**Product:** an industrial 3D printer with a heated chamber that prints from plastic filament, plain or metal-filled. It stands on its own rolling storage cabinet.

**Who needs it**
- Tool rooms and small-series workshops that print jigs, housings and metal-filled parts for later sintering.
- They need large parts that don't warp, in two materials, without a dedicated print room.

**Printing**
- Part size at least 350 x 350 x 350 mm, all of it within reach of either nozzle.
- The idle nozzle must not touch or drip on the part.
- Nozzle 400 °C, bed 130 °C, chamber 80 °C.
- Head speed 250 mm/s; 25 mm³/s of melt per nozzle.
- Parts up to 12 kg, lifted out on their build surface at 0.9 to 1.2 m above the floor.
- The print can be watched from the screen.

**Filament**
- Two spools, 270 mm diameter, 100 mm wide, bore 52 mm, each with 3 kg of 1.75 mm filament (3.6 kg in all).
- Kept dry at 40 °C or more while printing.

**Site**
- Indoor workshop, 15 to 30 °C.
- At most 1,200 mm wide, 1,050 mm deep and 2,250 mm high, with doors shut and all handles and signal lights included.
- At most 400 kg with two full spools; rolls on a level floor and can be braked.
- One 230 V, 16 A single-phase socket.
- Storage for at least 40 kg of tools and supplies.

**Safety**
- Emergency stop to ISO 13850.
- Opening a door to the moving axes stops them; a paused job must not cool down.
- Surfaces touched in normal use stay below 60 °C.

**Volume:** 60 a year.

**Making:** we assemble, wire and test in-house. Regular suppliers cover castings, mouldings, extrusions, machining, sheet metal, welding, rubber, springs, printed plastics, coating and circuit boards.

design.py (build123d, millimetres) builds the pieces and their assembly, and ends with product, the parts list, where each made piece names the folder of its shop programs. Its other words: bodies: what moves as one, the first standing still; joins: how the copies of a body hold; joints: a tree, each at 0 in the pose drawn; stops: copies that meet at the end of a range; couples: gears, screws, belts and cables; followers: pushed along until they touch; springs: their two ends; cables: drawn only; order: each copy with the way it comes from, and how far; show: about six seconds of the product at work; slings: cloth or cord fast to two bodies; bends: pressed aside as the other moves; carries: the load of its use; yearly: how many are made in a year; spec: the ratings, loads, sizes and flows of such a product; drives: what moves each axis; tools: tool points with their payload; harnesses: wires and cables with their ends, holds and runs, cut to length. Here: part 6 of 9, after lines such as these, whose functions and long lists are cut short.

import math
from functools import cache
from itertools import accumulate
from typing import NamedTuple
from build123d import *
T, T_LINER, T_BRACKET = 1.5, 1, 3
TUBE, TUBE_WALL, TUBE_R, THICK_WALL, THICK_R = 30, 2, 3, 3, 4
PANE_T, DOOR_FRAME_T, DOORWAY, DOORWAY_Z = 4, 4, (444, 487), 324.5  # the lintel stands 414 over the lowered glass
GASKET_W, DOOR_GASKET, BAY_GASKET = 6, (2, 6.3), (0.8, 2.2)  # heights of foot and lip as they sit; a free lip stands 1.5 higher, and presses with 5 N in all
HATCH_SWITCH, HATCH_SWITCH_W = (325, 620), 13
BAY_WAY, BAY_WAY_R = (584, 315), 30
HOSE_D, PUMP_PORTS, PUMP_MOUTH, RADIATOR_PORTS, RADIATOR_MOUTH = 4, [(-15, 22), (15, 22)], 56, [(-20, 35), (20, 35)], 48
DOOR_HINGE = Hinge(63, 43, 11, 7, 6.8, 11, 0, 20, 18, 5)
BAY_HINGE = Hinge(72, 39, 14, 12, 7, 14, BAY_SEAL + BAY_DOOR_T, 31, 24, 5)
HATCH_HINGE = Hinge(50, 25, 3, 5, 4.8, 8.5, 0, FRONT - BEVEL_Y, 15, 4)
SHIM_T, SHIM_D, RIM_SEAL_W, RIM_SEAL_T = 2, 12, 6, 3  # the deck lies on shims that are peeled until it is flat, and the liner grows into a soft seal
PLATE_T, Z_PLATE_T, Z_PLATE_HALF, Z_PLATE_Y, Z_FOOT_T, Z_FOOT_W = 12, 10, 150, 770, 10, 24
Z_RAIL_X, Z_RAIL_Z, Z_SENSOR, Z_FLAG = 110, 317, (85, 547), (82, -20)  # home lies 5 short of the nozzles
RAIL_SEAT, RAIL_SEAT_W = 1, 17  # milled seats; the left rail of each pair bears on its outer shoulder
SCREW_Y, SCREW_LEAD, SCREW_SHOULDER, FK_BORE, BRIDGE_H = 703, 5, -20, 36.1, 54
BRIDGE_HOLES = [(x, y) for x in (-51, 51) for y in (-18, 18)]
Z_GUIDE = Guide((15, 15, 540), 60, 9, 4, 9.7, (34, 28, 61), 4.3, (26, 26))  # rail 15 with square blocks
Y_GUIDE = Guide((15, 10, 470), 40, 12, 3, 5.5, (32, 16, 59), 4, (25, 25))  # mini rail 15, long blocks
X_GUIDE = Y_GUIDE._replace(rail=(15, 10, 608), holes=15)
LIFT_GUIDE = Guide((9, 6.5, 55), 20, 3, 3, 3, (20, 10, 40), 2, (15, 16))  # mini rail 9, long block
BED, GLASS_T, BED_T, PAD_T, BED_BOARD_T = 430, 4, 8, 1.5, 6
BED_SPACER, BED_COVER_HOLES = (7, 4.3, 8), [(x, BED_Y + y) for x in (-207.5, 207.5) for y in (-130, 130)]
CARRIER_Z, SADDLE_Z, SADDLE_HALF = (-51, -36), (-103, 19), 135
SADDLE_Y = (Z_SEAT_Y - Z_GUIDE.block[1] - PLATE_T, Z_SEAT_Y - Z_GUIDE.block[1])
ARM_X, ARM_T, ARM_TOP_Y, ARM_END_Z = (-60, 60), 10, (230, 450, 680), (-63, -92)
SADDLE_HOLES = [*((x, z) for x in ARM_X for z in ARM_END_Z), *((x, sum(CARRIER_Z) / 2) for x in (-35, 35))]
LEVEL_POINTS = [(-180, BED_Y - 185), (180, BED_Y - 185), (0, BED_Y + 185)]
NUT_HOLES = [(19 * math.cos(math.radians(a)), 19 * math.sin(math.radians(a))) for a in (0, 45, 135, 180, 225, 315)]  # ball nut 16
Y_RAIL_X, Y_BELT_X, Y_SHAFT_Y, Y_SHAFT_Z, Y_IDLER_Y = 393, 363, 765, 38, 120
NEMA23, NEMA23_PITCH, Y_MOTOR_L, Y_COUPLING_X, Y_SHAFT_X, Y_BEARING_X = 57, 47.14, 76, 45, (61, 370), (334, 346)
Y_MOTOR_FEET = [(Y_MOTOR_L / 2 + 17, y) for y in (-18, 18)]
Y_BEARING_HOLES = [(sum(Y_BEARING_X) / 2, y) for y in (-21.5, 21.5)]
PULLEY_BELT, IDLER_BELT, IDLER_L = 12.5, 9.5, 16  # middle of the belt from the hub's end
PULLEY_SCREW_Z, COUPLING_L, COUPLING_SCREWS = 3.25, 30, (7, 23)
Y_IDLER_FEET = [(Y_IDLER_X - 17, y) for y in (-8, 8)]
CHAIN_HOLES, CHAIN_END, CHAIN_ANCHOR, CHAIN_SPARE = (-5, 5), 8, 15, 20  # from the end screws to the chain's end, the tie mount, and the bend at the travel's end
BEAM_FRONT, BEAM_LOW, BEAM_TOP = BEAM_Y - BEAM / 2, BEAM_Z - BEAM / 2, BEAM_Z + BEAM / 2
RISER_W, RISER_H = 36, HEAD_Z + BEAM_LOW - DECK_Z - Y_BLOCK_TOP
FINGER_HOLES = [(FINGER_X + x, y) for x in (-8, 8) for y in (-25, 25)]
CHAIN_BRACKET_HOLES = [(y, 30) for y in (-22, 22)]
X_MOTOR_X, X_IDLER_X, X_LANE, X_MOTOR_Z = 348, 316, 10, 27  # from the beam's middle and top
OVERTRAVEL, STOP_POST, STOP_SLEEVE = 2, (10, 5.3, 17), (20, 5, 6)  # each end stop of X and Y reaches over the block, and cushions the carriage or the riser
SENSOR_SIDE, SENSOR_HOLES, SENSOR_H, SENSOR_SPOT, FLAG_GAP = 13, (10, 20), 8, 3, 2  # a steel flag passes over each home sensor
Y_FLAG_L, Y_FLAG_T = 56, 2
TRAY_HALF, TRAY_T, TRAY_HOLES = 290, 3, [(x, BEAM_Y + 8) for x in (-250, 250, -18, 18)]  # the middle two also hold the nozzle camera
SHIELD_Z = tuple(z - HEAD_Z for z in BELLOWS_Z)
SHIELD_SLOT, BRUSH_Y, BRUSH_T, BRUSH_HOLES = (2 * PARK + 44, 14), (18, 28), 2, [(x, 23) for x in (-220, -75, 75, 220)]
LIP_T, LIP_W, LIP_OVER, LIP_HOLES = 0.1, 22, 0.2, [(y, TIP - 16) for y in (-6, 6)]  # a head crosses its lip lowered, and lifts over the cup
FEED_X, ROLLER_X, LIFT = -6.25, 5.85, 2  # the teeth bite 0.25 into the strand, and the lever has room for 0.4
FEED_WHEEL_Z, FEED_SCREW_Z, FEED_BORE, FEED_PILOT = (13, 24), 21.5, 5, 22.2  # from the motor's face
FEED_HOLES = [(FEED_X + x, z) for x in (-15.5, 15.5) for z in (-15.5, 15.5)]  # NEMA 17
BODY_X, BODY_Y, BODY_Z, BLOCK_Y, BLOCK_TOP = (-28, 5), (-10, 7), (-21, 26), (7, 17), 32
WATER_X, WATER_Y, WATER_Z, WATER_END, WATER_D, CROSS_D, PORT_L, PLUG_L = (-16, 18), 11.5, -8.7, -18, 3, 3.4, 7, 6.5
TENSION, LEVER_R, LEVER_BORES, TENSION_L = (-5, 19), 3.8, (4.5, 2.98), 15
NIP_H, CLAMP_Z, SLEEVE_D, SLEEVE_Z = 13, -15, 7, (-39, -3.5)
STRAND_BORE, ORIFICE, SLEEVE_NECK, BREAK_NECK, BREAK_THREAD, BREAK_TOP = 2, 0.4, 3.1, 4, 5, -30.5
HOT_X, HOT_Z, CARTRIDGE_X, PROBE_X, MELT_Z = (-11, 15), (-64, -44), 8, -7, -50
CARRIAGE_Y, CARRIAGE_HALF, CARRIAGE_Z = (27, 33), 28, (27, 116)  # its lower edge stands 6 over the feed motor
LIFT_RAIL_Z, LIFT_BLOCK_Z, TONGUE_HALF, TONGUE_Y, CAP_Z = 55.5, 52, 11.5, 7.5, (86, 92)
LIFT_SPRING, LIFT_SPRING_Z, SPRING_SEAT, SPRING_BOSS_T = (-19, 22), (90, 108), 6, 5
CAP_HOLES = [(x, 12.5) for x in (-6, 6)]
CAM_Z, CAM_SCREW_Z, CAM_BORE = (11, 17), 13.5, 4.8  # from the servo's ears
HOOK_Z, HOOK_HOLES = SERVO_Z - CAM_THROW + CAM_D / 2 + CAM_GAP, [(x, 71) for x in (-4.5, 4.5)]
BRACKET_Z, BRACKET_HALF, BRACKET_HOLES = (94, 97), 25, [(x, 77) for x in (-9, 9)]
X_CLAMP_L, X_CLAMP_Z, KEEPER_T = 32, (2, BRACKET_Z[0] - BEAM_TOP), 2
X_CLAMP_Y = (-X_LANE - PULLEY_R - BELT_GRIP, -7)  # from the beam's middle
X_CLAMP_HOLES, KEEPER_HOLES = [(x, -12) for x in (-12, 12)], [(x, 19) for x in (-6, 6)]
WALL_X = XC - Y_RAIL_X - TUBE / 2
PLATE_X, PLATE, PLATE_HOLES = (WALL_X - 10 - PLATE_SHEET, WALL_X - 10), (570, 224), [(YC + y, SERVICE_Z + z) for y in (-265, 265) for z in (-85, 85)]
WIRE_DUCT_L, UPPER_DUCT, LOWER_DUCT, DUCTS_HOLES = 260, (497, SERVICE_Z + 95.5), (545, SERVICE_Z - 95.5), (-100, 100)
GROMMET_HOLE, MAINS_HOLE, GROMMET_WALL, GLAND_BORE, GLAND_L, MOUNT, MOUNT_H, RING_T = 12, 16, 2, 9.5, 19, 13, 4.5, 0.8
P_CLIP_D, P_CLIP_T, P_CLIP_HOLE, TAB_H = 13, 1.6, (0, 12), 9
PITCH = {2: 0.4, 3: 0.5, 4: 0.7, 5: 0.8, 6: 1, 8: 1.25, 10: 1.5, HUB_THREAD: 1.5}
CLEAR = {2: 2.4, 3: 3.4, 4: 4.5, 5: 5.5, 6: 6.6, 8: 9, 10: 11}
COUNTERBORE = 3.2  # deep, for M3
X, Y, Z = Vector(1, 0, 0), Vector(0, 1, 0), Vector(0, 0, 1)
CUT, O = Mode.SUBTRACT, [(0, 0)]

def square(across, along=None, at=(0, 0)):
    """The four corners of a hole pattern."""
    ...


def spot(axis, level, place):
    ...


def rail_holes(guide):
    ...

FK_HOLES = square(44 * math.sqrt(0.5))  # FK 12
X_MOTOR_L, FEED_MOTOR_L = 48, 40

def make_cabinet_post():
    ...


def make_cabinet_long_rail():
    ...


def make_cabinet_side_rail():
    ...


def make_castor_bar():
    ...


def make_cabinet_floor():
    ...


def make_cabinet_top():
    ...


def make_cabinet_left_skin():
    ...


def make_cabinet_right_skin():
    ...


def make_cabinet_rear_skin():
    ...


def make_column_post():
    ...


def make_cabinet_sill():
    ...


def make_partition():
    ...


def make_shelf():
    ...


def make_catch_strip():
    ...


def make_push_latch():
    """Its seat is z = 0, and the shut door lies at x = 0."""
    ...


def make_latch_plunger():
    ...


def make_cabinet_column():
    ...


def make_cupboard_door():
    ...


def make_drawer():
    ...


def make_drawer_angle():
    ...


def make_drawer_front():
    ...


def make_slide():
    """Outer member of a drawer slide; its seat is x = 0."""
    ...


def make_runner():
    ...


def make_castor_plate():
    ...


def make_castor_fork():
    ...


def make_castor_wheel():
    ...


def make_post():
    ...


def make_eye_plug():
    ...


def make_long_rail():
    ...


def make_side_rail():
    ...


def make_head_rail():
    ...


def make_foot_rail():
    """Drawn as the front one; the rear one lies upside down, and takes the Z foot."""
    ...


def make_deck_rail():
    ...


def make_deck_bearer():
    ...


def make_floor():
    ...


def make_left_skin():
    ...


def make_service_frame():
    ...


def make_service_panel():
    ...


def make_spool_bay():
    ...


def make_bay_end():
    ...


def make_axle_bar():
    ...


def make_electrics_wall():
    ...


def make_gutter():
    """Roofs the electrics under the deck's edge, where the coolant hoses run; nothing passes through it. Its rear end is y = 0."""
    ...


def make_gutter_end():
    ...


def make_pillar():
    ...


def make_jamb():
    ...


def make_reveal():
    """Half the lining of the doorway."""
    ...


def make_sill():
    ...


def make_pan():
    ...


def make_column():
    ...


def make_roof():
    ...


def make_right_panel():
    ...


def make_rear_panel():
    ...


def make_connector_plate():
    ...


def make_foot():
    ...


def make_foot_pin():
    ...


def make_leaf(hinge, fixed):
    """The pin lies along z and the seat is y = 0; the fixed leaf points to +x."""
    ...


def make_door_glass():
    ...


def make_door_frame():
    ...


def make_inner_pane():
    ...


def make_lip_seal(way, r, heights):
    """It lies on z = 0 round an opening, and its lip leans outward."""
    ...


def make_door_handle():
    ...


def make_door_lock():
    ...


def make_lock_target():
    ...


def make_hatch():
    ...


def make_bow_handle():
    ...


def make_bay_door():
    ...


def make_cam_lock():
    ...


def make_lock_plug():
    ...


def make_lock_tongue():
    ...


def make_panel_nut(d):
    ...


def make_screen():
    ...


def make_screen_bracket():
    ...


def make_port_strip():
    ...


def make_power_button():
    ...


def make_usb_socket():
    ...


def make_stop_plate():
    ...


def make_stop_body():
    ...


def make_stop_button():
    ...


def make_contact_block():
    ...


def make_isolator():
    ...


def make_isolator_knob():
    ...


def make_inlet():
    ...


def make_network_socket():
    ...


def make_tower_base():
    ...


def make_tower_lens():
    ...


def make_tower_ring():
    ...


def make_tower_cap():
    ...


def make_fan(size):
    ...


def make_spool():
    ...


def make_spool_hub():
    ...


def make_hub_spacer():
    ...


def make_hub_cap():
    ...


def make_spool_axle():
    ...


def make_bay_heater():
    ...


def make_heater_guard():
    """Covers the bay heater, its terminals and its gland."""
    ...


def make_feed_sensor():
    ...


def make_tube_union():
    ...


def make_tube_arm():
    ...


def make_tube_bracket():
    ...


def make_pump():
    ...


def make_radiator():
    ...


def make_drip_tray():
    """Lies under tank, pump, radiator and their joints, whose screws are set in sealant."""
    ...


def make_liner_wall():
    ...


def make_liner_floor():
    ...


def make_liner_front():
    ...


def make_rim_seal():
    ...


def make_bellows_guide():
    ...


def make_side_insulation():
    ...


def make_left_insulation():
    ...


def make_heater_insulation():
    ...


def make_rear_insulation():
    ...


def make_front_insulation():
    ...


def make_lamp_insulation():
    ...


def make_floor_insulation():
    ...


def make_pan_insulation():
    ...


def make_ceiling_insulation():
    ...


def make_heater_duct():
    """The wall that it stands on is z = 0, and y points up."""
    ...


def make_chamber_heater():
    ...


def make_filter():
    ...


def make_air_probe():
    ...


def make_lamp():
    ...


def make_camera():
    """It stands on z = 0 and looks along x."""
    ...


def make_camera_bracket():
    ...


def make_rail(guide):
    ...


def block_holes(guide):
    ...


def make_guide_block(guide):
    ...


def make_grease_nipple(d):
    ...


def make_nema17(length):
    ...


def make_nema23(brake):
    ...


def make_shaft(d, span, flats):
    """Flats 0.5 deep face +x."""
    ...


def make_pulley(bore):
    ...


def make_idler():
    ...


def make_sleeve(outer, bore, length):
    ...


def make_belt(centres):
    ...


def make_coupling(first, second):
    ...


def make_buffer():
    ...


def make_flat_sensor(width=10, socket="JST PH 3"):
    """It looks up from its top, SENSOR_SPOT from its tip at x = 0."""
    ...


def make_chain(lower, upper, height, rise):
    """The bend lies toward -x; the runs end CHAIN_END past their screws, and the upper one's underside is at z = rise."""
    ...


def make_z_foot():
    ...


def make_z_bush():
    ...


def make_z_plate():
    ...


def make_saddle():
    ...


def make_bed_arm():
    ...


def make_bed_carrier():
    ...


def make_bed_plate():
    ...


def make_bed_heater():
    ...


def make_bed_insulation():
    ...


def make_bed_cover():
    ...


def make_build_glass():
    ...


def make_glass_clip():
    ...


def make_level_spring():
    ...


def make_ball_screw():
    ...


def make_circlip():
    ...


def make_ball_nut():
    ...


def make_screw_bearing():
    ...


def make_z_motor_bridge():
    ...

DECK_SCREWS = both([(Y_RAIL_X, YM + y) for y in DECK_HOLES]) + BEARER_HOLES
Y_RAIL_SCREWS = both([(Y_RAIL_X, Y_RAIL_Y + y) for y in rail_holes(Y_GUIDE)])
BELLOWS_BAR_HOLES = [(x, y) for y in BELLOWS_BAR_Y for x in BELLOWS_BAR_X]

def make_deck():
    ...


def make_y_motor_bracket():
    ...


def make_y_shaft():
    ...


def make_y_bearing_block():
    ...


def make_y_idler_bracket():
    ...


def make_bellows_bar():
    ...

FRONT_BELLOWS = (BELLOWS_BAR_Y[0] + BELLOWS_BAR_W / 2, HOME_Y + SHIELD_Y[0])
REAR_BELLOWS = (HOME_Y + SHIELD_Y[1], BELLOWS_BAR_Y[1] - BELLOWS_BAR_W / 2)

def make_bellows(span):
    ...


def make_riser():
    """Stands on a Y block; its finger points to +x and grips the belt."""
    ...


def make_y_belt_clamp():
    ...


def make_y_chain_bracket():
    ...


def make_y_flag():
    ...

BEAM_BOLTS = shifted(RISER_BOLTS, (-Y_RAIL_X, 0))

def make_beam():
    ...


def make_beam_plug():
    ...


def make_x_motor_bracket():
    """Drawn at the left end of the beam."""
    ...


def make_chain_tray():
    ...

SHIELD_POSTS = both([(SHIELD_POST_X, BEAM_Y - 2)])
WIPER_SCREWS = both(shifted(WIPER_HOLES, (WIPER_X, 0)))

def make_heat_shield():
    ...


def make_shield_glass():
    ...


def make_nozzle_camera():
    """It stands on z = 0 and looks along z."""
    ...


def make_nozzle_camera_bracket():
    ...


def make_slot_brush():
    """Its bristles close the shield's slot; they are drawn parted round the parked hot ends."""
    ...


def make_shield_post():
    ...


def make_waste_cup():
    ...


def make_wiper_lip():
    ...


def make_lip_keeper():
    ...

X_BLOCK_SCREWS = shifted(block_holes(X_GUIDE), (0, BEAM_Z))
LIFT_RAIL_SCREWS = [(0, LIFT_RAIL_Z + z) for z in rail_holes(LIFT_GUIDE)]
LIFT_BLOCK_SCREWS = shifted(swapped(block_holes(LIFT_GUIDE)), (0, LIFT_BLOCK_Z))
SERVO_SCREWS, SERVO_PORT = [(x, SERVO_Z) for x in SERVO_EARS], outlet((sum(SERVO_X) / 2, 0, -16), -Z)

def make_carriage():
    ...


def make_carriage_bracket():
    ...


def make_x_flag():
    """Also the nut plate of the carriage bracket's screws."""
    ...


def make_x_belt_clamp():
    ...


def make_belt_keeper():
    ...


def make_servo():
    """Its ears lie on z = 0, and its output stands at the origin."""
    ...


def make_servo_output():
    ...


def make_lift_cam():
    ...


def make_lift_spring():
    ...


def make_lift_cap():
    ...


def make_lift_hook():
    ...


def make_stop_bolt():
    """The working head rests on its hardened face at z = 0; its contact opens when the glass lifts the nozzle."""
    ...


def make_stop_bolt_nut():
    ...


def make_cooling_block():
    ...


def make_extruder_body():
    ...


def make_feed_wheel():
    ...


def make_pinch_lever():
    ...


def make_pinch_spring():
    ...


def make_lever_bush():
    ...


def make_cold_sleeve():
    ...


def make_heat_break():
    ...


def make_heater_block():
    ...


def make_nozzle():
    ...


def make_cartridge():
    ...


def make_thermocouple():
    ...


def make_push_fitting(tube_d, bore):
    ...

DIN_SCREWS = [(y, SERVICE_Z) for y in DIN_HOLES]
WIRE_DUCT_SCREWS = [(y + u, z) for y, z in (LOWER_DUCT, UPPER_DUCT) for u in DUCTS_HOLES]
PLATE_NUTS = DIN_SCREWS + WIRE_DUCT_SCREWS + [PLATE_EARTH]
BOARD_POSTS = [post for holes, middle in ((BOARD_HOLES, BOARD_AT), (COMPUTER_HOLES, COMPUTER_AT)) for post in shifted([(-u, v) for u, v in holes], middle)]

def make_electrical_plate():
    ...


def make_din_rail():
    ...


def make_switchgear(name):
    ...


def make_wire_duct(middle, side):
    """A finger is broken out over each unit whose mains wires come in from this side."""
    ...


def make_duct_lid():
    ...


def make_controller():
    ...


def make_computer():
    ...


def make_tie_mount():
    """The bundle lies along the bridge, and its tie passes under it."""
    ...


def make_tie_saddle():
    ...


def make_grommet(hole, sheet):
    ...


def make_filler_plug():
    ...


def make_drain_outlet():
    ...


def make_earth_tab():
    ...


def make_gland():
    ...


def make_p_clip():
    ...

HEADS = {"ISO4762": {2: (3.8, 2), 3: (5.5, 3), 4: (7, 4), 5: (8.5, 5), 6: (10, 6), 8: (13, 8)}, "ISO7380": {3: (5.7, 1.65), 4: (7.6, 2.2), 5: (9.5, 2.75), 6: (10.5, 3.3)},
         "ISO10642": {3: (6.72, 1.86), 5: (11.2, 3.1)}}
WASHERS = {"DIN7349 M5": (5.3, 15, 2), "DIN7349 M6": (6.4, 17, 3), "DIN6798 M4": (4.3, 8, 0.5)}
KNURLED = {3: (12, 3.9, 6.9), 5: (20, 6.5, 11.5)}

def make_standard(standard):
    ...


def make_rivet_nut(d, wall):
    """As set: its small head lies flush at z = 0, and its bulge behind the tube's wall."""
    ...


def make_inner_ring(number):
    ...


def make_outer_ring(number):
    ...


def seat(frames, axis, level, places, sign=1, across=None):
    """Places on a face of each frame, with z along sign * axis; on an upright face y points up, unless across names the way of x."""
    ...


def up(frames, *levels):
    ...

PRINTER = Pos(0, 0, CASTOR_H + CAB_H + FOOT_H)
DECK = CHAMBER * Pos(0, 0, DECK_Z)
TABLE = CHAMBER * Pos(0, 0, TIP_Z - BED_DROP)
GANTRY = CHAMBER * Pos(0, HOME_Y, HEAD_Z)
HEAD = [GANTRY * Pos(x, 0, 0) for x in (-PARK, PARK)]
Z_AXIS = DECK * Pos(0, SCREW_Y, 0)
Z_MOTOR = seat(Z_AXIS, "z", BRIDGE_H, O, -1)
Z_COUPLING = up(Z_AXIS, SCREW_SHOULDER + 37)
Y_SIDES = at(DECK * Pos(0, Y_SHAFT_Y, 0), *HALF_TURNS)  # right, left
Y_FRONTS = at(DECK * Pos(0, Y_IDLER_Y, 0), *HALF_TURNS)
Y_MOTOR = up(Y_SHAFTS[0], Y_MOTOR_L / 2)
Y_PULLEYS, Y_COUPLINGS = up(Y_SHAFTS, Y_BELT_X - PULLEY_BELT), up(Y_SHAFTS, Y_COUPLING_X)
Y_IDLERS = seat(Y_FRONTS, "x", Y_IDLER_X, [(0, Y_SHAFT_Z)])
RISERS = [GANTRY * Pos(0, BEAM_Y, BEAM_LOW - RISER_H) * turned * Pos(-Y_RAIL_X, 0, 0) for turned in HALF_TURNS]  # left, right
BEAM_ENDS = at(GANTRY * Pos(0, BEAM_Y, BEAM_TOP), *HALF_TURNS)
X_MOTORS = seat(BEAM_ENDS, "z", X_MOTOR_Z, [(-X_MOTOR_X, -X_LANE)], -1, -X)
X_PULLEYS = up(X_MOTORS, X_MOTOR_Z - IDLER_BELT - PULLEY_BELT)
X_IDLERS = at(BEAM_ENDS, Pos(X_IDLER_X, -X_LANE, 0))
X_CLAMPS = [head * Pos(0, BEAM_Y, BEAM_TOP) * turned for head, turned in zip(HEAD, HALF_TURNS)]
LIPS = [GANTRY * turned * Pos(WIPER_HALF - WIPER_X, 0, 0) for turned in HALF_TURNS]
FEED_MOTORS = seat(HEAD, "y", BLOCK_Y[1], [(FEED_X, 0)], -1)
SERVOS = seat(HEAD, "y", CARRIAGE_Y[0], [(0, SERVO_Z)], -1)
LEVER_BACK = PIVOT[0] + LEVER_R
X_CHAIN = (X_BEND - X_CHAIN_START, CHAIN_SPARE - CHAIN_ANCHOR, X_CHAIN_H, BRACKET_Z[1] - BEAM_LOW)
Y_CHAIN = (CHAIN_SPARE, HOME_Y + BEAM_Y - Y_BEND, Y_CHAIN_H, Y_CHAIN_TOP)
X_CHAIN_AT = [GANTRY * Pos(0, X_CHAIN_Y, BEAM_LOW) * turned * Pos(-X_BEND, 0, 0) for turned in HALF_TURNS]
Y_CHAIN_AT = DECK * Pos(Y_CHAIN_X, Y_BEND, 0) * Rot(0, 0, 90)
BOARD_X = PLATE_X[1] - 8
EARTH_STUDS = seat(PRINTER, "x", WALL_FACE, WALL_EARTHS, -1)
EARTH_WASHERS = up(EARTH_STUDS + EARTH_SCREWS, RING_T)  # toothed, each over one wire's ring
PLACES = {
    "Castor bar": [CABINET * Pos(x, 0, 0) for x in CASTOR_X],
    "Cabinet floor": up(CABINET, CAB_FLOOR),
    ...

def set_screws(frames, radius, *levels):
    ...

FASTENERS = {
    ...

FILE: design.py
    "Saddle screw": ("ISO4762 M5x25", seat(TABLE, "y", SADDLE_Y[1], SADDLE_HOLES) + seat(TABLE, "z", CARRIER_Z[1], [(x, y) for x in ARM_X for y in ARM_TOP_Y])),
    "Z flag screw": ("ISO4762 M8x20", seat(TABLE, "y", Z_PLATE_Y - SENSOR_H - FLAG_GAP - HEADS["ISO4762"][8][1], [Z_FLAG])),
    "Z flag nut": ("ISO4032 M8", seat(TABLE, "y", SADDLE_Y[1], [Z_FLAG])),
    "Bed cover screw": ("ISO7380 M4x16", seat(PLACES["Bed cover"], "z", -T_LINER, BED_COVER_HOLES, -1)),
    "Bed clip screw": ("ISO7380 M5x12", seat(PLACES["Bed cable clip"], "z", P_CLIP_T, [P_CLIP_HOLE])),
    "Ball nut screw": ("ISO4762 M5x20", seat(PLACES["Ball nut"], "z", -10, NUT_HOLES, -1)),
    "Level screw": ("ISO10642 M5x60", seat(TABLE, "z", -GLASS_T, LEVEL_POINTS)),
    "Level nut": ("DIN466 M5", seat(TABLE, "z", CARRIER_Z[0], LEVEL_POINTS, -1)),
    "Screw bearing screw": ("ISO4762 M4x20", seat(Z_AXIS, "z", 10, FK_HOLES)),
    "Screw lock nut": ("ISO4035 M12x1", up(Z_AXIS, SCREW_SHOULDER + 28)),
    "Motor foot screw": ("ISO4762 M5x12", seat(Z_AXIS, "z", T_BRACKET, BRIDGE_HOLES) + seat(Y_SIDES[0], "z", T_BRACKET, Y_MOTOR_FEET)),
    "Motor screw": ("ISO4762 M5x16", seat(Z_MOTOR, "z", -5, square(NEMA23_PITCH), -1) + seat(Y_MOTOR, "z", -5, square(NEMA23_PITCH), -1)),
    "Motor nut": ("ISO7040 M5", seat(Z_MOTOR, "z", T_BRACKET, square(NEMA23_PITCH)) + seat(Y_MOTOR, "z", T_BRACKET, square(NEMA23_PITCH))),
    "Coupling screw": ("ISO4026 M4x8", set_screws(Z_COUPLING, 12.5, COUPLING_SCREWS[0]) + set_screws(Z_COUPLING, 11.5, COUPLING_SCREWS[1])
                         + set_screws(Y_COUPLINGS, 11.5, *COUPLING_SCREWS)),
    "Sensor screw": ("ISO7380 M3x12", seat(PLACES["Home sensor"], "z", SENSOR_H, [(k, 0) for k in SENSOR_HOLES])),
    "Stop screw": ("ISO7380 M5x30", up(PLACES["Stop sleeve"], STOP_SLEEVE[2])),

    "Deck screw": ("ISO4762 M5x25", seat(DECK, "z", 0, DECK_SCREWS)),
    "Y rail screw": ("ISO4762 M3x12", seat(DECK, "z", Y_GUIDE.under_head - RAIL_SEAT, Y_RAIL_SCREWS)),
    "Y pulley screw": ("ISO4026 M3x4", set_screws(Y_PULLEYS, 7.5, PULLEY_SCREW_Z)),
    "Y bearing screw": ("ISO4762 M4x16", seat(Y_SIDES, "z", 8, Y_BEARING_HOLES)),
    "Y idler foot screw": ("ISO4762 M4x12", seat(Y_FRONTS, "z", T_BRACKET, Y_IDLER_FEET)),
    "Idler screw": ("ISO4762 M5x22", up(X_IDLERS + Y_IDLERS, IDLER_L)),
    "Idler nut": ("CLINCH M5", seat(Y_IDLERS, "z", -T_BRACKET, O, -1)),
    "Bellows bar screw": ("ISO4762 M4x20", seat(DECK, "z", 0, BELLOWS_BAR_HOLES)),
    "Riser screw": ("ISO4762 M3x16", seat(RISERS, "z", 12.5, block_holes(Y_GUIDE)) + seat(RISERS, "z", RISER_H, FINGER_HOLES)),
    "Chain bracket screw": ("ISO4762 M4x10", seat(RISERS[0], "x", -RISER_W / 2 - T_BRACKET, CHAIN_BRACKET_HOLES, -1)),
    "Y flag screw": ("ISO7380 M4x8", seat(RISERS[1], "x", -RISER_W / 2 - Y_FLAG_T, CHAIN_BRACKET_HOLES, -1)),
    "Beam screw": ("ISO4762 M5x55", seat(BEAM_ENDS, "z", T_BRACKET, BEAM_BOLTS)),
    "X rail screw": ("ISO4762 M3x10", seat(PLACES["X rail"], "z", X_GUIDE.under_head, [(x, 0) for x in rail_holes(X_GUIDE)])),
    "X motor screw": ("ISO4762 M3x8", seat(X_MOTORS, "z", T_BRACKET, square(31))),
    "X pulley screw": ("ISO4026 M3x5", set_screws(X_PULLEYS, 7, PULLEY_SCREW_Z)),
    "Tray screw": ("ISO7380 M4x10", seat(GANTRY, "z", BEAM_LOW - TRAY_T, TRAY_HOLES[:2], -1) + seat(GANTRY, "z", BEAM_LOW - TRAY_T - T, TRAY_HOLES[2:], -1)),
    "Chain screw": ("ISO7380 M3x5", [p for frame, (lower, upper, height, rise) in zip([*X_CHAIN_AT, Y_CHAIN_AT], [X_CHAIN, X_CHAIN, Y_CHAIN])
                                     for z, run in ((0, lower), (rise, upper)) for p in seat(frame, "z", z + 1.5, [(run, y) for y in CHAIN_HOLES])]),
    "Shield screw": ("ISO4762 M5x75", seat(GANTRY, "z", SHIELD_Z[1] - T, SHIELD_POSTS, -1)),
    "Cup screw": ("ISO7380 M3x5", seat(GANTRY, "z", SHIELD_Z[1] - T - T_LINER, WIPER_SCREWS, -1)),
    "Shield nut": ("CLINCH M3", seat(GANTRY, "z", SHIELD_Z[1], WIPER_SCREWS) + seat(GANTRY, "z", SHIELD_Z[1] - T, BRUSH_HOLES, -1)),
    "Brush screw": ("ISO7380 M3x6", seat(GANTRY, "z", SHIELD_Z[1] + BRUSH_T, BRUSH_HOLES)),
    "Lip screw": ("ISO7380 M3x6", seat(LIPS, "x", LIP_T + T_LINER, LIP_HOLES)),
    "Lip nut": ("ISO4032 M3", seat(LIPS, "x", -T_LINER, LIP_HOLES, -1)),

    "Carriage screw": ("ISO4762 M3x6", seat(HEAD, "y", CARRIAGE_Y[0] + COUNTERBORE, X_BLOCK_SCREWS, -1)),
    "Carriage bracket screw": ("ISO4762 M3x10", seat(HEAD, "y", CARRIAGE_Y[0] + COUNTERBORE, BRACKET_HOLES, -1)),
    "X clamp screw": ("ISO4762 M3x8", seat(X_CLAMPS, "z", BRACKET_Z[1] - BEAM_TOP, X_CLAMP_HOLES)),
    "Keeper screw": ("ISO4762 M3x10", seat(X_CLAMPS, "y", X_CLAMP_Y[0] - KEEPER_T, KEEPER_HOLES, -1)),
    "Lift rail screw": ("ISO4762 M3x8", seat(HEAD, "y", CARRIAGE_Y[0] - LIFT_GUIDE.under_head, LIFT_RAIL_SCREWS, -1)),
    "Servo screw": ("ISO4762 M2x8", seat(HEAD, "y", CARRIAGE_Y[0] - 2.5, SERVO_SCREWS, -1)),
    "Cam screw": ("ISO4026 M3x3", set_screws(SERVOS, 4.9, CAM_SCREW_Z)),
    "Hook screw": ("ISO7380 M3x8", seat(HEAD, "y", TONGUE_Y - T, HOOK_HOLES, -1)),
    "Spring guide screw": ("ISO4762 M3x16", seat(HEAD, "z", LIFT_SPRING_Z[1] + SPRING_BOSS_T, [LIFT_SPRING])),
    "Lift block screw": ("ISO4762 M3x12", seat(HEAD, "y", TONGUE_Y, LIFT_BLOCK_SCREWS, -1)),
    "Cap screw": ("ISO4762 M3x8", seat(HEAD, "z", CAP_Z[1] - COUNTERBORE, CAP_HOLES)),
    "Extruder screw": ("ISO4762 M3x30", seat(HEAD, "y", BODY_Y[0], FEED_HOLES[:3], -1)),
    "Feed motor screw": ("ISO4762 M3x10", seat(HEAD, "y", BLOCK_Y[0] + COUNTERBORE, FEED_HOLES[3:], -1)),
    "Feed wheel screw": ("ISO4026 M3x3", set_screws(FEED_MOTORS, 5, FEED_SCREW_Z)),
    "Roller pin": ("ISO2338 3x16", seat(HEAD, "y", BODY_Y[0] + 0.5, [(ROLLER_X, 0)])),
    "Tension rod": ("ROD M3x40", seat(HEAD, "x", BODY_X[1] + 32, [TENSION])),
    "Tension nut": ("DIN466 M3", seat(HEAD, "x", LEVER_BACK + TENSION_L, [TENSION])),
    "Tension lock nut": ("ISO4032 M3", seat(HEAD, "x", LEVER_BACK + TENSION_L + KNURLED[3][2], [TENSION])),
    "Coolant plug": ("ISO4026 M5x5", seat(HEAD, "x", CARRIAGE_HALF, [(WATER_Y, WATER_Z)])),
    "Hot end screw": ("ISO4026 M3x6", seat(HEAD, "y", -SLEEVE_NECK - 6, [(0, CLAMP_Z)], -1)),
    "Cartridge screw": ("ISO4026 M3x4", seat(HEAD, "x", CARTRIDGE_X + 6.97, [(0, sum(HOT_Z) / 2)])),

    "Plate standoff": ("STANDOFF M4x10", seat(PRINTER, "x", WALL_X, PLATE_HOLES, -1)),
    "Plate screw": ("ISO7380 M4x8", seat(PRINTER, "x", PLATE_X[0], PLATE_HOLES, -1)),
    "Plate nut": ("CLINCH M4", seat(PRINTER, "x", PLATE_X[1], PLATE_NUTS)),
    "Rail and duct screw": ("ISO7380 M4x6", seat(PRINTER, "x", PLATE_X[0] - 1, DIN_SCREWS, -1) + seat(PRINTER, "x", PLATE_X[0] - 1.5, WIRE_DUCT_SCREWS, -1)),
    "Board standoff": ("STANDOFF M3x8", seat(PRINTER, "x", PLATE_X[1], BOARD_POSTS, -1)),
    "Board screw": ("ISO7380 M3x6", seat(PRINTER, "x", BOARD_X - 1.6, BOARD_POSTS, -1)),
    "Anchor screw": ("ISO10642 M3x6", up(PLACES["Tie saddle"], MOUNT_H / 2)),
    "Earth stud": ("STUD M4x10", up(EARTH_STUDS, -T)),
    "Earth washer": ("DIN6798 M4", EARTH_WASHERS),
    "Earth nut": ("ISO4032 M4", up(EARTH_WASHERS[:2], WASHERS["DIN6798 M4"][2])),
    "Earth screw": ("ISO7380 M4x6", up(EARTH_WASHERS[2:], WASHERS["DIN6798 M4"][2])),
}
COMMON_NUTS = {  # one piece serves in all these places
    "Clinch nut M3": ["Inlet nut", "Small bay nut", "Shield nut"],
    "Clinch nut M4": ["Cabinet column nut", "Slide nut", "Floor nut", "Hatch nut", "Bay nut", "Plate nut"],
    "Nut M3": ["Small fan nut", "Hatch switch nut", "Lip nut", "Tension lock nut"],
    "Nut M4": ["Loft fan nut", "Liner nut", "Chamber fan nut"],
    "Nut M10": ["Foot nut", "Air probe nut"],
    "Thin nut M12": ["Screw lock nut", "Union nut"]}
COPIES = {}
for name, uses in COMMON_NUTS.items():
    seats = []
    for use in uses:
        standard, places = FASTENERS.pop(use)
        COPIES[use] = [f"{name}-{len(seats) + k + 1}" for k in range(len(places))]
        seats += places
    FASTENERS[name] = standard, seats
PLACES |= {name: places for name, (standard, places) in FASTENERS.items()}
COPIES |= {name: [f"{name}-{k + 1}" for k in range(len(places))] for name, places in PLACES.items()}


def placed(name, shape=None):
    """The copies of a piece; a standard part needs no shape."""
    shape = make_standard(FASTENERS[name][0]) if shape is None else shape
    return [place * shape for place in PLACES[name]]


if __name__ == "__main__":
    assembly = Compound(children=[
        *placed("Castor bar", make_castor_bar()),  # Castor bar
        *placed("Cabinet floor", make_cabinet_floor()),  # Cabinet floor
        *placed("Cabinet post", make_cabinet_post()),  # Cabinet post
        *placed("Cabinet long rail", make_cabinet_long_rail()),  # Cabinet long rail
        *placed("Cabinet side rail", make_cabinet_side_rail()),  # Cabinet side rail
        *placed("Partition", make_partition()),  # Partition
        *placed("Shelf", make_shelf()),  # Shelf
        *placed("Cabinet left skin", make_cabinet_left_skin()),  # Cabinet left skin
        *placed("Cabinet right skin", make_cabinet_right_skin()),  # Cabinet right skin
        *placed("Cabinet rear skin", make_cabinet_rear_skin()),  # Cabinet rear skin
        *placed("Cabinet top", make_cabinet_top()),  # Cabinet top
        *placed("Cabinet sill", make_cabinet_sill()),  # Cabinet sill
        *placed("Column post", make_column_post()),  # Column post
        *placed("Cabinet column", make_cabinet_column()),  # Cabinet column
        *placed("Catch strip", make_catch_strip()),  # Catch strip
        *placed("Push latch", make_push_latch()),  # Push latch
        *placed("Latch plunger", make_latch_plunger()),  # Latch plunger
        *placed("Cupboard door", make_cupboard_door()),  # Cupboard door
        *placed("Cupboard hinge", make_leaf(DOOR_HINGE, True)),  # Cupboard hinge
        *placed("Cupboard hinge leaf", make_leaf(DOOR_HINGE, False)),  # Cupboard hinge leaf
        *placed("Drawer", make_drawer()),  # Drawer
        *placed("Drawer angle", make_drawer_angle()),  # Drawer angle
        *placed("Drawer front", make_drawer_front()),  # Drawer front
        *placed("Drawer slide", make_slide()),  # Drawer slide
        *placed("Drawer runner", make_runner()),  # Drawer runner
        *placed("Castor plate", make_castor_plate()),  # Castor plate
        *placed("Castor fork", make_castor_fork()),  # Castor fork
        *placed("Castor wheel", make_castor_wheel()),  # Castor wheel
        *placed("Floor", make_floor()),  # Floor
        *placed("Post", make_post()),  # Post
        *placed("Long rail", make_long_rail()),  # Long rail
        *placed("Side rail", make_side_rail()),  # Side rail
        *placed("Head rail", make_head_rail()),  # Head rail
        *placed("Foot rail", make_foot_rail()),  # Foot rail
        *placed("Deck rail", make_deck_rail()),  # Deck rail
        *placed("Deck bearer", make_deck_bearer()),  # Deck bearer
        *placed("Deck shim", make_sleeve(SHIM_D, CLEAR[5], SHIM_T)),  # Deck shim
        *placed("Eye plug", make_eye_plug()),  # Eye plug
        *placed("Left skin", make_left_skin()),  # Left skin
        *placed("Service frame", make_service_frame()),  # Service frame
        *placed("Service panel", make_service_panel()),  # Service panel
        *placed("Spool bay", make_spool_bay()),  # Spool bay
        *placed("Bay end", make_bay_end()),  # Bay end
        *placed("Axle bar", make_axle_bar()),  # Axle bar
        *placed("Electrics wall", make_electrics_wall()),  # Electrics wall
        *placed("Pillar", make_pillar()),  # Pillar
        *placed("Jamb", make_jamb()),  # Jamb
        *placed("Reveal", make_reveal()),  # Reveal
        *placed("Sill", make_sill()),  # Sill
        *placed("Pan", make_pan()),  # Pan
        *placed("Column", make_column()),  # Column
        *placed("Roof", make_roof()),  # Roof
        *placed("Right panel", make_right_panel()),  # Right panel
        *placed("Rear panel", make_rear_panel()),  # Rear panel
        *placed("Connector plate", make_connector_plate()),  # Connector plate
        *placed("Gutter", make_gutter()),  # Gutter
        *placed("Gutter end", make_gutter_end()),  # Gutter end
        *placed("Foot", make_foot()),  # Foot
        *placed("Foot pin", make_foot_pin()),  # Foot pin
        *placed("Door hinge", make_leaf(DOOR_HINGE, True)),  # Door hinge
        *placed("Door hinge leaf", make_leaf(DOOR_HINGE, False)),  # Door hinge leaf
        *placed("Door glass", make_door_glass()),  # Door glass
        *placed("Door frame", make_door_frame()),  # Door frame
        *placed("Inner pane", make_inner_pane()),  # Inner pane
        *placed("Door gasket", make_lip_seal(DOORWAY, 1, DOOR_GASKET)),  # Door gasket
        *placed("Door handle", make_door_handle()),  # Door handle
        *placed("Door lock", make_door_lock()),  # Door lock
        *placed("Lock target", make_lock_target()),  # Lock target
        *placed("Hatch", make_hatch()),  # Hatch
        *placed("Hatch hinge", make_leaf(HATCH_HINGE, True)),  # Hatch hinge
        *placed("Hatch hinge leaf", make_leaf(HATCH_HINGE, False)),  # Hatch hinge leaf
        *placed("Hatch switch", make_flat_sensor(HATCH_SWITCH_W, "JST PH 4")),  # Hatch switch
        *placed("Bow handle", make_bow_handle()),  # Bow handle
        *placed("Bay door", make_bay_door()),  # Bay door
        *placed("Bay gasket", make_lip_seal(BAY_WAY, BAY_WAY_R, BAY_GASKET)),  # Bay gasket
        *placed("Bay hinge", make_leaf(BAY_HINGE, True)),  # Bay hinge
        *placed("Bay hinge leaf", make_leaf(BAY_HINGE, False)),  # Bay hinge leaf
        *placed("Cam lock", make_cam_lock()),  # Cam lock
        *placed("Lock plug", make_lock_plug()),  # Lock plug
        *placed("Lock tongue", make_lock_tongue()),  # Lock tongue
        *placed("Panel nut", make_panel_nut(16)),  # Panel nut
        *placed("Large panel nut", make_panel_nut(22)),  # Large panel nut
        *placed("Screen", make_screen()),  # Screen
        *placed("Screen bracket", make_screen_bracket()),  # Screen bracket
        *placed("Port strip", make_port_strip()),  # Port strip
        *placed("Power button", make_power_button()),  # Power button
        *placed("USB socket", make_usb_socket()),  # USB socket
        *placed("Stop plate", make_stop_plate()),  # Stop plate
        *placed("Stop body", make_stop_body()),  # Stop body
        *placed("Stop button", make_stop_button()),  # Stop button
        *placed("Stop contacts", make_contact_block()),  # Stop contacts
        *placed("Isolator", make_isolator()),  # Isolator
        *placed("Isolator knob", make_isolator_knob()),  # Isolator knob
        *placed("Isolator contacts", make_contact_block()),  # Isolator contacts
        *placed("Mains inlet", make_inlet()),  # Mains inlet
        *placed("Network socket", make_network_socket()),  # Network socket
        *placed("Tower base", make_tower_base()),  # Tower base
        *placed("Amber lens", make_tower_lens()),  # Amber lens
        *placed("Red lens", make_tower_lens()),  # Red lens
        *placed("Green lens", make_tower_lens()),  # Green lens
        *placed("Lower tower ring", make_tower_ring()),  # Lower tower ring
        *placed("Upper tower ring", make_tower_ring()),  # Upper tower ring
        *placed("Tower cap", make_tower_cap()),  # Tower cap
        *placed("Loft fan", make_fan(80)),  # Loft fan
        *placed("Electrics fan", make_fan(60)),  # Electrics fan
        *placed("Board fan", make_fan(40)),  # Board fan
        *placed("Spool", make_spool()),  # Spool
        *placed("Spool hub", make_spool_hub()),  # Spool hub
        *placed("Hub cap", make_hub_cap()),  # Hub cap
        *placed("Spool axle", make_spool_axle()),  # Spool axle
        *placed("Hub spacer", make_hub_spacer()),  # Hub spacer
        *placed("Hub bearing inner", make_inner_ring(6001)),  # Hub bearing inner
        *placed("Hub bearing outer", make_outer_ring(6001)),  # Hub bearing outer
        *placed("Bay heater", make_bay_heater()),  # Bay heater
        *placed("Heater guard", make_heater_guard()),  # Heater guard
        *placed("Feed sensor", make_feed_sensor()),  # Feed sensor
        *placed("Tube arm", make_tube_arm()),  # Tube arm
        *placed("Tube bracket", make_tube_bracket()),  # Tube bracket
        *placed("Tube union", make_tube_union()),  # Tube union
        *placed("Pump", make_pump()),  # Pump
        *placed("Radiator", make_radiator()),  # Radiator
        *placed("Drip tray", make_drip_tray()),  # Drip tray
        *placed("Liner wall", make_liner_wall()),  # Liner wall
        *placed("Liner floor", make_liner_floor()),  # Liner floor
        *placed("Liner front", make_liner_front()),  # Liner front
        *placed("Rim seal", make_rim_seal()),  # Rim seal
        *placed("Bellows guide", make_bellows_guide()),  # Bellows guide
        *placed("Side insulation", make_side_insulation()),  # Side insulation
        *placed("Left insulation", make_left_insulation()),  # Left insulation
        *placed("Heater insulation", make_heater_insulation()),  # Heater insulation
        *placed("Rear insulation", make_rear_insulation()),  # Rear insulation
        *placed("Front insulation", make_front_insulation()),  # Front insulation
        *placed("Lamp insulation", make_lamp_insulation()),  # Lamp insulation
        *placed("Floor insulation", make_floor_insulation()),  # Floor insulation
        *placed("Pan insulation", make_pan_insulation()),  # Pan insulation
        *placed("Ceiling insulation", make_ceiling_insulation()),  # Ceiling insulation
        *placed("Heater duct", make_heater_duct()),  # Heater duct
        *placed("Chamber fan", make_fan(120)),  # Chamber fan
        *placed("Chamber heater", make_chamber_heater()),  # Chamber heater
        *placed("Air filter", make_filter()),  # Air filter
        *placed("Chamber lamp", make_lamp()),  # Chamber lamp
        *placed("Camera", make_camera()),  # Camera
        *placed("Camera bracket", make_camera_bracket()),  # Camera bracket
        *placed("Air probe", make_air_probe()),  # Air probe
        *placed("Z foot", make_z_foot()),  # Z foot
        *placed("Z bush", make_z_bush()),  # Z bush
        *placed("Z plate", make_z_plate()),  # Z plate
        *placed("Z rail", make_rail(Z_GUIDE)),  # Z rail
        *placed("Z block", make_guide_block(Z_GUIDE)),  # Z block
        *placed("Block nipple", make_grease_nipple(4)),  # Block nipple
        *placed("Saddle", make_saddle()),  # Saddle
        *placed("Bed arm", make_bed_arm()),  # Bed arm
        *placed("Bed carrier", make_bed_carrier()),  # Bed carrier
        *placed("Bed plate", make_bed_plate()),  # Bed plate

        *placed("Bed heater", make_bed_heater()),  # Bed heater
        *placed("Bed insulation", make_bed_insulation()),  # Bed insulation
        *placed("Bed cover", make_bed_cover()),  # Bed cover
        *placed("Bed spacer", make_sleeve(*BED_SPACER)),  # Bed spacer
        *placed("Bed cable clip", make_p_clip()),  # Bed cable clip
        *placed("Build glass", make_build_glass()),  # Build glass
        *placed("Glass clip", make_glass_clip()),  # Glass clip
        *placed("Level spring", make_level_spring()),  # Level spring
        *placed("Ball screw", make_ball_screw()),  # Ball screw
        *placed("Screw circlip", make_circlip()),  # Screw circlip
        *placed("Ball nut", make_ball_nut()),  # Ball nut
        *placed("Nut nipple", make_grease_nipple(6)),  # Nut nipple
        *placed("Screw bearing", make_screw_bearing()),  # Screw bearing
        *placed("Screw bearing sleeve", make_sleeve(19, 12, 28)),  # Screw bearing sleeve
        *placed("Foot bearing inner", make_inner_ring(6000)),  # Foot bearing inner
        *placed("Foot bearing outer", make_outer_ring(6000)),  # Foot bearing outer
        *placed("Z motor bridge", make_z_motor_bridge()),  # Z motor bridge
        *placed("Z coupling", make_coupling(10, 8)),  # Z coupling
        *placed("Z motor", make_nema23(True)),  # Z motor
        *placed("Z motor shaft", make_shaft(8, (0.05 - Y_MOTOR_L, 21), ((6, 21),))),  # Z motor shaft
        *placed("Buffer", make_buffer()),  # Buffer
        *placed("Stop post", make_sleeve(*STOP_POST)),  # Stop post
        *placed("Stop sleeve", make_sleeve(*STOP_SLEEVE)),  # Stop sleeve
        *placed("Home sensor", make_flat_sensor()),  # Home sensor
        *placed("Deck", make_deck()),  # Deck
        *placed("Y rail", make_rail(Y_GUIDE)),  # Y rail
        *placed("Y block", make_guide_block(Y_GUIDE)),  # Y block
        *placed("Y motor bracket", make_y_motor_bracket()),  # Y motor bracket
        *placed("Y motor", make_nema23(False)),  # Y motor
        *placed("Y motor shaft", make_shaft(8, (-Y_MOTOR_L - 21, 21), ((6, 21), (-Y_MOTOR_L - 21, -Y_MOTOR_L - 6)))),  # Y motor shaft
        *placed("Y coupling", make_coupling(8, 8)),  # Y coupling
        *placed("Y shaft", make_y_shaft()),  # Y shaft
        *placed("Y bearing block", make_y_bearing_block()),  # Y bearing block
        *placed("Y bearing inner", make_inner_ring(608)),  # Y bearing inner
        *placed("Y bearing outer", make_outer_ring(608)),  # Y bearing outer
        *placed("Y pulley", make_pulley(8)),  # Y pulley
        *placed("Y idler bracket", make_y_idler_bracket()),  # Y idler bracket
        *placed("Idler", make_idler()),  # Idler
        *placed("Idler sleeve", make_sleeve(8, 5.1, IDLER_L)),  # Idler sleeve
        *placed("Y belt", make_belt(Y_SHAFT_Y - Y_IDLER_Y)),  # Y belt
        *placed("Bellows bar", make_bellows_bar()),  # Bellows bar
        *placed("Front bellows", make_bellows(FRONT_BELLOWS)),  # Front bellows
        *placed("Rear bellows", make_bellows(REAR_BELLOWS)),  # Rear bellows
        *placed("Y chain", make_chain(*Y_CHAIN)),  # Y chain
        *placed("Riser", make_riser()),  # Riser
        *placed("Y belt clamp", make_y_belt_clamp()),  # Y belt clamp
        *placed("Y chain bracket", make_y_chain_bracket()),  # Y chain bracket
        *placed("Y flag", make_y_flag()),  # Y flag
        *placed("Beam", make_beam()),  # Beam
        *placed("Beam plug", make_beam_plug()),  # Beam plug
        *placed("X rail", make_rail(X_GUIDE)),  # X rail
        *placed("X block", make_guide_block(X_GUIDE)),  # X block
        *placed("X motor bracket", make_x_motor_bracket()),  # X motor bracket
        *placed("X motor", make_nema17(X_MOTOR_L)),  # X motor
        *placed("X motor shaft", make_shaft(5, (-9.95, 24), ((6, 24),))),  # X motor shaft
        *placed("X pulley", make_pulley(5)),  # X pulley
        *placed("X belt", make_belt(X_MOTOR_X + X_IDLER_X)),  # X belt
        *placed("Chain tray", make_chain_tray()),  # Chain tray
        *placed("X chain", make_chain(*X_CHAIN)),  # X chain
        *placed("Heat shield", make_heat_shield()),  # Heat shield
        *placed("Shield glass", make_shield_glass()),  # Shield glass
        *placed("Nozzle camera bracket", make_nozzle_camera_bracket()),  # Nozzle camera bracket
        *placed("Nozzle camera", make_nozzle_camera()),  # Nozzle camera
        *placed("Slot brush", make_slot_brush()),  # Slot brush
        *placed("Shield post", make_shield_post()),  # Shield post
        *placed("Waste cup", make_waste_cup()),  # Waste cup
        *placed("Wiper lip", make_wiper_lip()),  # Wiper lip
        *placed("Lip keeper", make_lip_keeper()),  # Lip keeper
        *placed("Carriage", make_carriage()),  # Carriage
        *placed("Carriage bracket", make_carriage_bracket()),  # Carriage bracket
        *placed("X flag", make_x_flag()),  # X flag
        *placed("X belt clamp", make_x_belt_clamp()),  # X belt clamp
        *placed("Belt keeper", make_belt_keeper()),  # Belt keeper
        *placed("Lift rail", make_rail(LIFT_GUIDE)),  # Lift rail
        *placed("Lift block", make_guide_block(LIFT_GUIDE)),  # Lift block
        *placed("Lift spring", make_lift_spring()),  # Lift spring
        *placed("Lift cap", make_lift_cap()),  # Lift cap
        *placed("Lift hook", make_lift_hook()),  # Lift hook
        *placed("Stop bolt", make_stop_bolt()),  # Stop bolt
        *placed("Stop bolt nut", make_stop_bolt_nut()),  # Stop bolt nut
        *placed("Lift servo", make_servo()),  # Lift servo
        *placed("Servo output", make_servo_output()),  # Servo output
        *placed("Lift cam", make_lift_cam()),  # Lift cam
        *placed("Cooling block", make_cooling_block()),  # Cooling block
        *placed("Feed motor", make_nema17(FEED_MOTOR_L)),  # Feed motor
        *placed("Feed motor shaft", make_shaft(5, (-9.95, 24), ((6, 24),))),  # Feed motor shaft
        *placed("Feed wheel", make_feed_wheel()),  # Feed wheel
        *placed("Extruder body", make_extruder_body()),  # Extruder body
        *placed("Pinch lever", make_pinch_lever()),  # Pinch lever
        *placed("Lever bush", make_lever_bush()),  # Lever bush
        *placed("Pinch roller inner", make_inner_ring(623)),  # Pinch roller inner
        *placed("Pinch roller outer", make_outer_ring(623)),  # Pinch roller outer
        *placed("Pinch spring", make_pinch_spring()),  # Pinch spring
        *placed("Cold sleeve", make_cold_sleeve()),  # Cold sleeve
        *placed("Heat break", make_heat_break()),  # Heat break
        *placed("Heater block", make_heater_block()),  # Heater block
        *placed("Nozzle", make_nozzle()),  # Nozzle
        *placed("Cartridge", make_cartridge()),  # Cartridge
        *placed("Thermocouple", make_thermocouple()),  # Thermocouple
        *placed("Tube fitting", make_push_fitting(4, 2.2)),  # Tube fitting
        *placed("Hose fitting", make_push_fitting(HOSE_D, 2.5)),  # Hose fitting
        *placed("Electrical plate", make_electrical_plate()),  # Electrical plate
        *placed("DIN rail", make_din_rail()),  # DIN rail
        *placed("Supply", make_switchgear("Supply")),  # Supply
        *placed("Breaker", make_switchgear("Breaker")),  # Breaker
        *placed("Contactor", make_switchgear("Contactor")),  # Contactor
        *placed("Safety relay", make_switchgear("Safety relay")),  # Safety relay
        *placed("Heater relay", make_switchgear("Heater relay")),  # Heater relay
        *placed("Terminal strip", make_switchgear("Terminal strip")),  # Terminal strip
        *placed("End clamp", make_switchgear("End clamp")),  # End clamp
        *placed("Lower duct", make_wire_duct(LOWER_DUCT[0], -1)),  # Lower duct
        *placed("Upper duct", make_wire_duct(UPPER_DUCT[0], 1)),  # Upper duct
        *placed("Duct lid", make_duct_lid()),  # Duct lid
        *placed("Controller", make_controller()),  # Controller
        *placed("Computer", make_computer()),  # Computer
        *placed("Tie saddle", make_tie_saddle()),  # Tie saddle
        *placed("Tie mount", make_tie_mount()),  # Tie mount
        *placed("Grommet", make_grommet(GROMMET_HOLE, T)),  # Grommet
        *placed("Mains grommet", make_grommet(MAINS_HOLE, T)),  # Mains grommet
        *placed("Liner grommet", make_grommet(MAINS_HOLE, T_LINER)),  # Liner grommet
        *placed("Cable gland", make_gland()),  # Cable gland
        *placed("Gland nut", make_panel_nut(16)),  # Gland nut
        *placed("Rivet nut", make_rivet_nut(4, TUBE_WALL)),  # Rivet nut
        *placed("Large rivet nut", make_rivet_nut(5, THICK_WALL)),  # Large rivet nut
        *placed("Earth tab", make_earth_tab()),  # Earth tab
        *placed("Filler plug", make_filler_plug()),  # Filler plug
        *placed("Drain outlet", make_drain_outlet()),  # Drain outlet
        *placed("Castor screw"),  # Castor screw
        *placed("Clinch nut M4"),  # Clinch nut M4
        *placed("Cabinet column screw"),  # Cabinet column screw
        *placed("Slide screw"),  # Slide screw
        *placed("Runner screw"),  # Runner screw
        *placed("Cupboard hinge screw"),  # Cupboard hinge screw
        *placed("Latch screw"),  # Latch screw
        *placed("Nut M10"),  # Nut M10
        *placed("Pan screw"),  # Pan screw
        *placed("Roof screw"),  # Roof screw
        *placed("Eye plug screw"),  # Eye plug screw
        *placed("Panel screw"),  # Panel screw
        *placed("Service panel screw"),  # Service panel screw
        *placed("Loft fan stud"),  # Loft fan stud
        *placed("Nut M4"),  # Nut M4
        *placed("Electrics fan screw"),  # Electrics fan screw
        *placed("Board fan stud"),  # Board fan stud
        *placed("Nut M3"),  # Nut M3
        *placed("Pillar hinge screw"),  # Pillar hinge screw
        *placed("Door screw"),  # Door screw
        *placed("Door lock screw"),  # Door lock screw
        *placed("Target screw"),  # Target screw
        *placed("Door magnet"),  # Door magnet
        *placed("Hatch screw"),  # Hatch screw
        *placed("Hatch hinge screw"),  # Hatch hinge screw
        *placed("Hatch magnet"),  # Hatch magnet
        *placed("Hatch switch screw"),  # Hatch switch screw
        *placed("Bay hinge screw"),  # Bay hinge screw
        *placed("Bay handle screw"),  # Bay handle screw
        *placed("Tongue screw"),  # Tongue screw
        *placed("Screen screw"),  # Screen screw
        *placed("Inlet screw"),  # Inlet screw
        *placed("Clinch nut M3"),  # Clinch nut M3
        *placed("Cooling screw"),  # Cooling screw
        *placed("Bay heater screw"),  # Bay heater screw
        *placed("Feed sensor screw"),  # Feed sensor screw
        *placed("Tube holder screw"),  # Tube holder screw
        *placed("Hub washer"),  # Hub washer
        *placed("Hub screw"),  # Hub screw
        *placed("Liner screw"),  # Liner screw
        *placed("Liner stud"),  # Liner stud
        *placed("Camera screw"),  # Camera screw
        *placed("Chamber fan screw"),  # Chamber fan screw
        *placed("Chamber heater screw"),  # Chamber heater screw
        *placed("Z base screw"),  # Z base screw
        *placed("Z dowel"),  # Z dowel
        *placed("Z foot washer"),  # Z foot washer
        *placed("Z foot screw"),  # Z foot screw
        *placed("Z top screw"),  # Z top screw
        *placed("Z rail screw"),  # Z rail screw
        *placed("Z block screw"),  # Z block screw
        *placed("Z pad"),  # Z pad
        *placed("Saddle screw"),  # Saddle screw
        *placed("Z flag screw"),  # Z flag screw
        *placed("Z flag nut"),  # Z flag nut
        *placed("Bed cover screw"),  # Bed cover screw
        *placed("Bed clip screw"),  # Bed clip screw
        *placed("Ball nut screw"),  # Ball nut screw
        *placed("Level screw"),  # Level screw
        *placed("Level nut"),  # Level nut
        *placed("Screw bearing screw"),  # Screw bearing screw
        *placed("Thin nut M12"),  # Thin nut M12
        *placed("Motor foot screw"),  # Motor foot screw
        *placed("Motor screw"),  # Motor screw
        *placed("Motor nut"),  # Motor nut
        *placed("Coupling screw"),  # Coupling screw
        *placed("Sensor screw"),  # Sensor screw
        *placed("Stop screw"),  # Stop screw
        *placed("Deck screw"),  # Deck screw
        *placed("Y rail screw"),  # Y rail screw
        *placed("Y pulley screw"),  # Y pulley screw
        *placed("Y bearing screw"),  # Y bearing screw
        *placed("Y idler foot screw"),  # Y idler foot screw
        *placed("Idler screw"),  # Idler screw
        *placed("Idler nut"),  # Idler nut
        *placed("Bellows bar screw"),  # Bellows bar screw
        *placed("Riser screw"),  # Riser screw
        *placed("Chain bracket screw"),  # Chain bracket screw
        *placed("Y flag screw"),  # Y flag screw
        *placed("Beam screw"),  # Beam screw
        *placed("X rail screw"),  # X rail screw
        *placed("X motor screw"),  # X motor screw
        *placed("X pulley screw"),  # X pulley screw
        *placed("Tray screw"),  # Tray screw
        *placed("Chain screw"),  # Chain screw
        *placed("Shield screw"),  # Shield screw
        *placed("Cup screw"),  # Cup screw
        *placed("Brush screw"),  # Brush screw
        *placed("Lip screw"),  # Lip screw
        *placed("Carriage screw"),  # Carriage screw
        *placed("Carriage bracket screw"),  # Carriage bracket screw
        *placed("X clamp screw"),  # X clamp screw
        *placed("Keeper screw"),  # Keeper screw
        *placed("Lift rail screw"),  # Lift rail screw
        *placed("Servo screw"),  # Servo screw
        *placed("Cam screw"),  # Cam screw
        *placed("Hook screw"),  # Hook screw
        *placed("Spring guide screw"),  # Spring guide screw
        *placed("Lift block screw"),  # Lift block screw
        *placed("Cap screw"),  # Cap screw
        *placed("Extruder screw"),  # Extruder screw
        *placed("Feed motor screw"),  # Feed motor screw
        *placed("Feed wheel screw"),  # Feed wheel screw
        *placed("Roller pin"),  # Roller pin
        *placed("Tension rod"),  # Tension rod
        *placed("Tension nut"),  # Tension nut
        *placed("Coolant plug"),  # Coolant plug
        *placed("Hot end screw"),  # Hot end screw
        *placed("Cartridge screw"),  # Cartridge screw
        *placed("Plate standoff"),  # Plate standoff
        *placed("Plate screw"),  # Plate screw
        *placed("Rail and duct screw"),  # Rail and duct screw
        *placed("Board standoff"),  # Board standoff
        *placed("Board screw"),  # Board screw
        *placed("Anchor screw"),  # Anchor screw
        *placed("Earth stud"),  # Earth stud
        *placed("Earth washer"),  # Earth washer
        *placed("Earth nut"),  # Earth nut
        *placed("Earth screw"),  # Earth screw
    ])


# ---- The product
def every(*names):
    return [copy for name in names for copy in COPIES[name]]


def share(k, *names, of=2):
    """The copies of these pieces that belong to the k-th of like units."""
    return [copy for name in names for copy in COPIES[name][k * len(COPIES[name]) // of:(k + 1) * len(COPIES[name]) // of]]


def point(place, *local):
    return [round(v, 3) for v in (place * Pos(*local or (0, 0, 0))).position]


def way(place, local=Z):
    return [round(v, 6) + 0.0 for v in (place * Pos(local)).position - place.position]


def thread(d, axis, places, span, male=False, pitch=None):
    return [{"male": male, "d": d, "pitch": pitch or PITCH[d], "from": list(spot(axis, span[0], p)), "to": list(spot(axis, span[1], p))} for p in places]


def made(material, finish, *names, **more):
    return {name: {"folder": name.lower().replace(" ", "_"), "material": material, "finish": finish, **more} for name in names}
